Laboratories that grow cells or run fluorescence assays need a single-use, black, clear-bottomed 24-well culture plate. Wells are filled from above by pipette and read from below by an inverted microscope or plate reader. Light from one well must not spoil the reading next door, and no well may leak. Users must be able to tell the column 1 end by touch.

The plate is carried by hand and by robot, sealed with adhesive film, or covered with the maker's own low, loose lids. These are 123.6 to 124.4 mm by 81.4 to 82.2 mm inside and up to 5 mm deep. It must stack on its own kind and on standard plates with tops up to 124.5 x 82.3 mm, without scratching the windows. It sees watery samples and wipes with 70% ethanol.

The maker is a plastic labware moulder with a clean room. Its presses run one material at a time, and there is no labour for handwork on single wells.

| Item | Target or limit |
|---|---|
| Yearly volume | 200,000 |
| Footprint, ANSI/SLAS 1, at 20 °C | 127.76 x 85.48 mm, ±0.25 |
| Height | 22 mm at most |
| Well volume to the brim | 2.8 ml or more |
| Floor area of a well | 1.4 cm² or more |
| Window thickness | 1.0 mm at most |
| Sample plane above the stage | 2.5 mm at most |
| Window's underside above the bench | 1.0 mm or more |
| Multichannel pipette, cones at 9 mm | tips within 1 mm of well centres |
| Squeeze on the long sides | 20 N |
| Pipette tip pressed on a window | 5 N |
| Empty mass | 65 g at most |
| Stray light in a neighbouring well | under 1% of the signal |
| Temperature | -20 to 60 °C |

**Design reasoning**

## What the brief fixes

The footprint, the pipette and the optics set most of the plate. The sample must lie no more than 2.5 mm above the stage, while the window stays at least 1 mm off the bench. That leaves 1.5 mm for the window and its tolerances.

There are three load cases:
- a 20 N squeeze on the long sides, worst midway between supports of the skirt
- a 5 N push from a pipette tip on one window, which tries to tear the floor off the plate
- shrinkage onto 24 well cores in the mould, likely the hardest pull the piece ever sees.

## Black walls, clear floor

| Choice | Taken | Alternative | Why it loses |
|---|---|---|---|
| Two colours | black frame, separate clear base | both colours moulded in one shot cycle | the presses run one material at a time |
| | | clear plate, coated black | the coating would line 24 wells and touch the sample |
| Floor | one sheet for all wells | 24 discs | 4.8 million discs a year to place |
| Joint | ultrasonic weld | adhesive | it would touch the sample and could creep onto the windows |
| Well walls | separate tubes in a basin | solid black block | about 61 cm³ between the wells, or 64 g, before skirt and base |
| Well grid | 18 mm | 19 mm | the end columns sit 2.5 mm off the tips; 1 mm is allowed |

The single sheet has a price: some light can travel sideways inside it, below the black walls. The assembly is simpler for it, but the 1% limit stays open: stray light must be measured before release, and if it is too high, the sheet must be grooved between the wells.

## Sizing a well

At 18 mm pitch, every second pipette cone meets a well. The mouth is 15.3 mm and the well 18 mm deep. The bore tapers 1.5° a side to let go of its core, so the floor is 14.4 mm across, or 1.62 cm². A 14 mm mouth with the same taper would give only 1.34 cm². The volume is 3.1 ml; 2 ml stands about 12 mm deep, leaving 6 mm below the brim.

The tubes are 16.7 mm outside at the top and widen by 0.5° a side. Their walls grow from 0.7 mm at the mouth to 1.3 mm at the basin's floor. Two black walls, with air or a black web between them, therefore separate neighbouring wells. Thin webs tie the tubes to each other and to the basin wall.

The gap between tube roots is 1.0 mm, and 0.9 mm between the outer tubes and the basin wall. The mould steel must fit in there, so the tubes can't grow much.

## A seal that leaves the window clean

Under each tube the frame is moulded with a closed triangular ridge, 0.7 mm wide and 0.6 mm high. Welding melts 0.4 mm of it. Its section of 0.7 x 0.6 / 2 = 0.21 mm² becomes a bead 0.2 mm high and 1.05 mm wide. The ridge starts 0.18 mm back from the bore, so the bead's inner edge ends flush with it and leaves no crevice for the sample.

The 0.2 mm gap around the beads keeps flat faces from meeting and stopping the weld short. A ring that has sunk 0.2 mm still melts by 0.2 mm.

The base is a flat sheet of 109 x 73 x 0.75 mm. A tip 1 mm wide, pressing 5 N on a clamped disc of 7.2 mm radius, gives 3 x 5 x 1.35 / (2π x 0.75²) x ln(7.2 / 0.5) = 15 MPa. A 0.5 mm sheet would see 34 MPa, too near the strength of polystyrene. A 1.0 mm sheet would use up the thickness limit with nothing left for tolerance.

The base sits in a lip with 0.3 mm of play a side. As the sheet is flat, that play doesn't move the seals.

## Skirt, shoulder and stacking

The skirt is 1.2 mm thick and hollow behind. Twenty-eight ribs bridge the channel between skirt and basin wall, at 12.5 mm pitch. They lead a squeeze into the basin, and the webs, tubes and floor carry it across.

The grip grooves cut the skirt to 0.9 mm. If 10 mm of its height carries the load between two ribs, the bending stress is (20 x 11.8 / 8) / (10 x 0.9² / 6) = 22 MPa. Doubling the rib pitch would roughly double that, to about the strength of polystyrene. Neither figure counts the grooves' sharp roots, which raise the stress beside the ribs, where the outer face is in tension. That must be worked out before release, and the roots rounded if it comes near the strength. The grooves run up the skirt, so they release from the mould, and stop 0.8 mm above the bench to leave the standard foot unbroken.

The shoulder is 5.5 mm below the rims, so a 5 mm lid rests on the rims and not on the shoulder. The upper wall is 123.2 x 81 mm at its foot, 0.2 mm a side inside the smallest lid. Two of its corners are cut by 7 mm to mark column 1. A lid hides these cuts, and with them alone a plate could be turned end for end unnoticed. So the skirt also has 16 grooves in the middle of its column 1 end, 0.3 mm deep like those of the grips, and none at the other end. The well rims and the outer rim share one plane for sealing film.

The ribs end 1 mm above the foot and land on the rim of the plate below. The base lies 0.25 mm higher, so it stays clear of the well rims under it.

## Two mouldings of one polymer

Polystyrene is clear, stiff and suited to cell culture, and it welds to itself. Polypropylene is too hazy for the windows. At 200,000 a year, moulds are justified for both pieces.

| Piece | Material | Process | What it asks of the shape |
|---|---|---|---|
| Frame | medical polystyrene, black | injection moulding, straight pull | 0.5° of draft or more on the deep walls, no undercuts, room for ejectors |
| Clear base | medical polystyrene, clear | injection moulding, polished mould | even thickness, gate on an edge, no marks in the windows |

The frame grips its cores, so 30 pads and a boss on the basin's floor, and 12 places on the border, take ejectors, 634 mm² in all. For an estimated release force of 7 kN, still to be tested, that is 11 MPa.

The frame is fed from below at the middle of the basin's floor, away from rims and weld rings. A drill removes the sprue's stub and leaves a cone 1.2 mm deep, as deep as the floor is thick. A boss above it keeps 1 mm of plastic there.

Nothing is bought in.

## Assembly, upside down

1. Trim the base's gate, drill away the frame's sprue and blow off dust.
2. Lay the frame upside down, with the nest's posts on the ejector pads and not on the rims.
3. Drop the base inside the lip.
4. Weld to 0.4 mm of travel, with the horn relieved over the windows.
5. Test every well by pressure decay, inspect the windows, treat and sterilise where ordered, and pack.

## Check against the brief

| Target | Verdict |
|---|---|
| 200,000 a year | two moulds and one weld per plate; cycle times to be tested |
| Footprint | nominal as drawn; shrinkage to be tested |
| Height | met, 20 mm |
| Volume | met, 3.1 ml |
| Floor area | met, 1.62 cm² |
| Window thickness | met, 0.75 mm |
| Sample plane | met, 2.0 mm |
| Window above bench | met, 1.25 mm |
| Tips on centres | met, 0 mm off nominally |
| 20 N squeeze | 22 MPa in the skirt, before the notch effect of the grooves, which is to be worked out; whole path to be tested |
| 5 N tip | 15 MPa with the tip at mid-window; a tip near the edge, and the weld, to be tested |
| Mass | met, about 52 cm³ x 1.05 g/cm³ = 55 g |
| Stray light | to be tested |
| No leaks | to be tested on every well |
| Column 1 by touch | met with the lid off, two cut corners; met with the lid on, which hides them, by the grooves in the skirt's column 1 end: they stop at the shoulder, 20 - 5 - 14.5 = 0.5 mm below the deepest lid |
| Film | rims in one plane; seal to be tested |
| Own lids | fit nominally, with 0.2 mm a side and 0.5 mm above the shoulder at the tightest; shrinkage to be tested |
| Stacking on its own kind | fits, with about 0.8 mm of play a side; the 0.25 mm between base and rims is nominal, so warp is to be tested |
| Stacking on the largest standard top | fits nominally, with 0.03 mm a side across the width; not shown over the footprint's tolerance, as 82.35 - 0.25 = 82.10 mm is too narrow for 82.3 mm: the ribs' notches need a steeper lead-in, then to be tested |
| -20 to 60 °C, ethanol wipes | to be tested |

Weak spots that remain:
- A standard lid 6.5 mm deep lands on the shoulder and sits 1 mm too high.
- The mould's pocket cores have slender edges.
- The grip grooves thin and notch the skirt, so 20 N isn't settled yet, and a pinch much harder than 20 N is still to be tested.
- The plate can't be autoclaved and doesn't bear strong solvents.

design.py (build123d, millimetres) builds the pieces and their assembly, and ends with product, the parts list, where each made piece names the folder of its shop programs. Its other words: bodies: what moves as one, the first standing still; joins: how the copies of a body hold; order: each copy with the way it comes from, and how far; set: formed after fitting; yearly: how many are made in a year; spec: the ratings, loads, sizes and flows of such a product.

FILE: design.py
"""Black 24-well plate, untreated and lidless: a polystyrene frame with a clear base welded under its wells."""
from math import radians, tan

from build123d import *


# Skirt (ANSI/SLAS 1 footprint); the high shoulder and the upper wall are the maker's own, for a low lid
LENGTH, WIDTH, CORNER_R = 127.76, 85.48, 3.18
HEIGHT = 20
SHOULDER_Z, SKIRT_DRAFT = 14.5, 3.5
TOP_L, TOP_W, TOP_R, TOP_DRAFT = 123.2, 81, 2, 1
KEY_CUT = 7                                 # two cut corners mark column 1
RIM_W, RIM_H = 0.8, 0.6
DECK_Z = HEIGHT - RIM_H
EDGE_R, RIM_R = 0.2, 0.1
WALL, DRAFT, ROOT_R = 1.2, 0.5, 0.3

# Wells of 3.1 ml: separate tubes in a basin, tied by webs
COLUMNS, ROWS, PITCH = 6, 4, 18
MOUTH_D, WELL_DEPTH, WELL_DRAFT = 15.3, 18, 1.5
TUBE_D = 16.7                               # leaves 1 of steel between the tubes' roots
WINDOW_Z = HEIGHT - WELL_DEPTH
BASIN_L, BASIN_W, BASIN_R = 109, 73, 1
WEB_ROOT, WEB_Z = 0.85, 19

# Weld under each tube: a 60 degree ridge melts down to a bead that ends flush with the bore
RIDGE_W, RIDGE_H, BEAD_H = 0.7, 0.6, 0.2
BEAD_W = RIDGE_W * RIDGE_H / 2 / BEAD_H
RIDGE = [(-RIDGE_W / 2, 0), (0, -RIDGE_H), (RIDGE_W / 2, 0)]
BEAD = [(-BEAD_W / 2, 0), (-BEAD_W / 2, -BEAD_H), (BEAD_W / 2, -BEAD_H), (BEAD_W / 2, 0)]
WELD_Z = WINDOW_Z + BEAD_H                  # only the beads touch the base, so no flat face stops the weld short
WELD_R = MOUTH_D / 2 - (HEIGHT - WELD_Z) * tan(radians(WELL_DRAFT)) + BEAD_W / 2
FLOOR_Z = WELD_Z + WALL                     # the basin's floor

# Grip patches: (x where it starts, grooves), mirrored about the middle
GRIPS = [(5, 25), (40, 16)]
GRIP_PITCH, GRIP_W, GRIP_DEPTH, GRIP_FOOT = 1, 0.7, 0.3, 0.8
KEY_GROOVES = 16                            # the same grooves mark the column 1 end, to feel with the lid on

# Ejector pin marks on the border, by diameter
MARK_X, MARK_Y, MARK_DEPTH = 57.5, 38, 0.2
MARKS = {4: [(-MARK_X, n * PITCH) for n in (-1, 0, 1)] + [(MARK_X, n * 35) for n in (-1, 1)],
         2.5: [(n * PITCH, MARK_Y) for n in (-2, 0, 2)] + [(n * PITCH, -MARK_Y) for n in (-2, -1, 1, 2)]}

# Ejector pads on the basin's floor, by diameter: between the tubes and along the basin's wall
GAPS_X = [(n - COLUMNS / 2) * PITCH for n in range(1, COLUMNS)]
GAPS_Y = [(n - ROWS / 2) * PITCH for n in range(1, ROWS)]
PAD_D, EDGE_PAD_D, PAD_INSET, PAD_H = 6, 3, 2.75, 0.2
PADS = {PAD_D: [(x, y) for x in GAPS_X for y in GAPS_Y],
        EDGE_PAD_D: [(x, n * (BASIN_W / 2 - PAD_INSET)) for x in GAPS_X for n in (-1, 1)]
        + [(n * (BASIN_L / 2 - PAD_INSET), y) for y in GAPS_Y for n in (-1, 1)]}

# Gate boss in the middle of the floor; under it a drill's point takes the sprue away clear of the base
BOSS_H, SPOT_D, SPOT_ANGLE = 1, 4, 118
SPOT_DEPTH = SPOT_D / 2 / tan(radians(SPOT_ANGLE / 2))

# Ribs that back the skirt against a grip, notched to stack on the rim of another plate
RIB_ROOT, RIB_PITCH, SIDE_RIBS, END_RIBS = 0.9, 12.5, 9, 5
STACK_DEPTH, STACK_LEAD_IN = 1, 20

# Clear base and the lip that locates it
BASE_L, BASE_W, BASE_R, BASE_T = BASIN_L, BASIN_W, BASIN_R, 0.75
BASE_PLAY, EDGE_DRAFT = 0.3, 3


def well_grid():
    return GridLocations(PITCH, PITCH, COLUMNS, ROWS)


def facing_down(z):
    return Plane((0, 0, z), x_dir=(1, 0, 0), z_dir=(0, 0, -1))


def top_outline(inset=0):
    with BuildSketch() as outline:
        Rectangle(TOP_L, TOP_W)
        chamfer(outline.vertices().group_by(Axis.X)[0], KEY_CUT)
        fillet(outline.vertices(), TOP_R)
        if inset:
            offset(amount=-inset)
    return outline.sketch


def pin_faces(pins):
    with BuildSketch() as discs:
        for diameter, places in pins.items():
            with Locations(places):
                Circle(diameter / 2)
    return discs.sketch


def well_bores():
    with BuildPart() as bores:
        with BuildSketch(facing_down(HEIGHT)):
            with well_grid():
                Circle(MOUTH_D / 2)
        extrude(amount=HEIGHT - WELD_Z, taper=WELL_DRAFT)
    return bores.part


def underside():
    # The hollow under the frame
    ledge, ceiling = SHOULDER_Z - WALL, DECK_Z - WALL
    with BuildPart() as hollow:
        with BuildSketch() as opening:
            RectangleRounded(LENGTH - 2 * WALL, WIDTH - 2 * WALL, CORNER_R - WALL)
        extrude(amount=ledge, taper=SKIRT_DRAFT)
        fillet(hollow.edges().group_by(Axis.Z)[-1], ROOT_R)
        with BuildSketch(Plane.XY.offset(ledge)):
            add(top_outline(WALL))
        extrude(amount=ceiling - ledge, taper=TOP_DRAFT)

        # Basin wall, and the ribs that tie it to the skirt
        with BuildSketch(facing_down(ceiling)):
            RectangleRounded(BASIN_L + 2 * WALL, BASIN_W + 2 * WALL, BASIN_R + WALL)
        extrude(amount=ceiling - STACK_DEPTH, taper=DRAFT, mode=Mode.SUBTRACT)
        fillet(hollow.edges().group_by(Axis.Z)[-1], ROOT_R)
        with BuildSketch(facing_down(ceiling)):
            with GridLocations(RIB_PITCH, 0, SIDE_RIBS, 1):
                Rectangle(RIB_ROOT, WIDTH)
        extrude(amount=ceiling, taper=DRAFT, mode=Mode.SUBTRACT)
        with BuildSketch(facing_down(ceiling)):
            with GridLocations(0, RIB_PITCH, 1, END_RIBS):
                Rectangle(LENGTH, RIB_ROOT)
        extrude(amount=ceiling, taper=DRAFT, mode=Mode.SUBTRACT)

        # Stacking notches, which take the largest SBS top (124.5 x 82.3)
        extrude(opening.sketch, amount=STACK_DEPTH, taper=STACK_LEAD_IN)

        # Seat of the base inside its lip
        with BuildSketch(Plane.XY.offset(STACK_DEPTH)):
            RectangleRounded(BASE_L + 2 * BASE_PLAY, BASE_W + 2 * BASE_PLAY, BASE_R + BASE_PLAY)
        extrude(amount=WELD_Z - STACK_DEPTH, taper=EDGE_DRAFT)
    return hollow.part


def make_frame(weld=BEAD):
    """The frame as welded; with RIDGE, as it leaves the mould."""
    tube_h = HEIGHT - FLOOR_Z
    lean = tan(radians(SKIRT_DRAFT))
    with BuildPart() as frame:
        # Skirt, upper wall, and the border inside its rim
        with BuildSketch():
            RectangleRounded(LENGTH, WIDTH, CORNER_R)
        extrude(amount=SHOULDER_Z, taper=SKIRT_DRAFT)
        with BuildSketch(Plane.XY.offset(SHOULDER_Z)):
            add(top_outline())
        extrude(amount=HEIGHT - SHOULDER_Z, taper=TOP_DRAFT)
        with BuildSketch(facing_down(HEIGHT)):
            add(top_outline(RIM_W))
        extrude(amount=RIM_H, taper=EDGE_DRAFT, mode=Mode.SUBTRACT)

        # Basin, tubes and webs
        with BuildSketch(facing_down(DECK_Z)):
            RectangleRounded(BASIN_L, BASIN_W, BASIN_R)
        extrude(amount=DECK_Z - FLOOR_Z, taper=DRAFT, mode=Mode.SUBTRACT)
        shoulder, border = frame.faces().filter_by(Plane.XY).sort_by(Axis.Z)[2:4]
        fillet(shoulder.outer_wire().edges() + border.inner_wires()[0].edges(), EDGE_R)
        with BuildSketch(Plane.XY.offset(FLOOR_Z)):
            with well_grid():
                Circle(TUBE_D / 2 + tube_h * tan(radians(DRAFT)))
        extrude(amount=tube_h, taper=DRAFT)
        fillet(frame.faces().filter_by(Plane.XY).sort_by(Axis.Z)[1].edges(), ROOT_R)
        with BuildSketch(Plane.XY.offset(FLOOR_Z)):
            with GridLocations(PITCH, 0, COLUMNS, 1):
                Rectangle(WEB_ROOT, BASIN_W + WALL)
        extrude(amount=WEB_Z - FLOOR_Z, taper=DRAFT)
        with BuildSketch(Plane.XY.offset(FLOOR_Z)):
            with GridLocations(0, PITCH, 1, ROWS):
                Rectangle(BASIN_L + WALL, WEB_ROOT)
        extrude(amount=WEB_Z - FLOOR_Z, taper=DRAFT)
        add(well_bores(), mode=Mode.SUBTRACT)
        fillet(frame.edges().group_by(Axis.Z)[-1], RIM_R)

        # Hollow underside and weld rings
        add(underside(), mode=Mode.SUBTRACT)
        with BuildSketch(Plane.XZ):
            with Locations((WELD_R, WELD_Z)):
                Polygon(*weld, align=None)
        ring = revolve(axis=Axis.Z, mode=Mode.PRIVATE)
        with well_grid():
            add(ring)

        # Grip grooves run up the skirt and leave its foot unbroken
        with BuildSketch(Plane.XY.offset(GRIP_FOOT)):
            for start, count in GRIPS:
                middle = start + count * GRIP_PITCH / 2
                with Locations([(x, GRIP_FOOT * lean - WIDTH / 2) for x in (-middle, middle)]):
                    with GridLocations(GRIP_PITCH, 0, count, 1):
                        Polygon((-GRIP_W, -GRIP_DEPTH), (GRIP_W, -GRIP_DEPTH), (0, GRIP_DEPTH), align=None)
        grooves = extrude(amount=SHOULDER_Z, dir=(0, lean, 1), mode=Mode.SUBTRACT)
        mirror(grooves, Plane.XZ, mode=Mode.SUBTRACT)  # far side

        # Column 1 mark in one end of the skirt
        with BuildSketch(Plane.XY.offset(GRIP_FOOT)):
            with Locations((GRIP_FOOT * lean - LENGTH / 2, 0)):
                with GridLocations(0, GRIP_PITCH, 1, KEY_GROOVES):
                    Polygon((-GRIP_DEPTH, GRIP_W), (-GRIP_DEPTH, -GRIP_W), (GRIP_DEPTH, 0), align=None)
        extrude(amount=SHOULDER_Z, dir=(lean, 0, 1), mode=Mode.SUBTRACT)

        # Ejector marks and pads
        with BuildSketch(Plane.XY.offset(DECK_Z)):
            add(pin_faces(MARKS))
        extrude(amount=-MARK_DEPTH, mode=Mode.SUBTRACT)
        with BuildSketch(Plane.XY.offset(FLOOR_Z)):
            add(pin_faces(PADS))
        extrude(amount=PAD_H)

        # Gate boss and the sprue's spot
        with BuildSketch(Plane.XY.offset(FLOOR_Z)):
            Circle(PAD_D / 2)
        extrude(amount=BOSS_H)
        with Locations((0, 0, WELD_Z + SPOT_DEPTH / 2)):
            Cone(SPOT_D / 2, 0, SPOT_DEPTH, mode=Mode.SUBTRACT)
    return frame.part


def make_clear_base():
    with BuildPart() as base:
        with BuildSketch():
            RectangleRounded(BASE_L, BASE_W, BASE_R)
        extrude(amount=BASE_T, taper=EDGE_DRAFT)
    return base.part


if __name__ == "__main__":
    assembly = Compound(children=[
        Location((0, 0, 0)) * make_frame(),  # Frame-1
        Location((0, 0, WINDOW_Z - BASE_T)) * make_clear_base(),  # Clear base-1
    ])

A1 = [-(COLUMNS - 1) * PITCH / 2, (ROWS - 1) * PITCH / 2]
GRIP_AT = [1.5 * RIB_PITCH, SHOULDER_Z / 2 * tan(radians(SKIRT_DRAFT)) - WIDTH / 2, SHOULDER_Z / 2]

product = {
    "name": "Black 24-well culture plate with a clear bottom",
    "yearly": 200000,
    "pieces": {
        # The frame's ridges are melted down once the base is in place
        "Frame": {"folder": "frame", "material": "PS medical", "finish": "black plastic", "set": True},
        "Clear base": {"folder": "clear_base", "material": "PS medical", "finish": "clear"},
    },
    "bodies": {"plate": ["Frame-1", "Clear base-1"]},
    # Ultrasonic, to a set travel: the horn is relieved over the windows, and the nest's posts bear on the ejector pads
    "joins": [["Clear base-1", "Frame-1", "weld"]],
    # The frame lies upside down in the welder and the base drops in; given here upright
    "order": [{"put": ["Frame-1"]}, {"put": ["Clear base-1"], "from": [0, 0, -1], "travel": 10}],
    "spec": {
        "size": [LENGTH, WIDTH, HEIGHT],
        "grams": 55,
        # The footprint is standard; the upper wall is too short for an SBS lid's 6.5 skirt and takes one up to 5
        "mates": [["Frame-1", "SBS plate"]],
        "wetted": ["Frame-1", "Clear base-1"],
        "meets": ["water", "ethanol"],
        "range_c": [-20, 60],
        "loads": [{"on": "Frame-1", "newtons": 20, "way": [0, 1, 0], "at": GRIP_AT},
                  {"on": "Clear base-1", "newtons": 5, "way": [0, 0, -1], "at": [*A1, WINDOW_Z]}],
        "acts": [
            {"act": "plate grip", "mate": "gripper", "grip": "Frame-1", "at": GRIP_AT,
             "by": ["Frame-1"], "curve": [[0, 0], [0.05, 15]], "source": "usual force, give worked"},
            {"act": "lift", "mate": "bench", "grip": "Frame-1", "at": GRIP_AT,
             "by": ["weight"], "curve": [[0, 0], [0.5, 0.54], [30, 0.54]], "source": "worked"},
            {"act": "pipette into a well", "mate": "tip 1000", "hold": "Frame-1", "at": [*A1, HEIGHT],
             "by": ["Clear base-1"], "curve": [[0, 0], [WELL_DEPTH, 0], [WELL_DEPTH + 0.1, 1]],
             "source": "travel worked, force guessed"},
            {"act": "plate lid", "mate": "plate lid, 4.5 deep", "hold": "Frame-1", "at": [0, -TOP_W / 2, HEIGHT],
             "by": ["weight"], "curve": [[0, 0], [0.5, 0.2], [10, 0.2]],
             "source": "force: usual value; depth: the lowest lid in a maker's list"},
            {"act": "plate in nest", "mate": "SBS nest", "grip": "Frame-1", "at": GRIP_AT,
             "by": ["friction of the nest"], "curve": [[0, 0], [2, 4], [5, 2]], "source": "usual value"},
            {"act": "seal peel", "mate": "sealing film", "hold": "Frame-1", "at": [TOP_L / 2, 0, HEIGHT],
             "by": ["adhesive"], "curve": [[0, 0], [1, 15], [10, 6], [TOP_L - 10, 6], [TOP_L - 1, 13], [TOP_L, 0]],
             "source": "usual value"},
            {"act": "stack", "mate": "SBS plate", "grip": "Frame-1", "at": GRIP_AT,
             "by": ["weight"], "curve": [[0, 0.54], [STACK_DEPTH, 0.54]], "source": "worked"},
        ],
    },
}
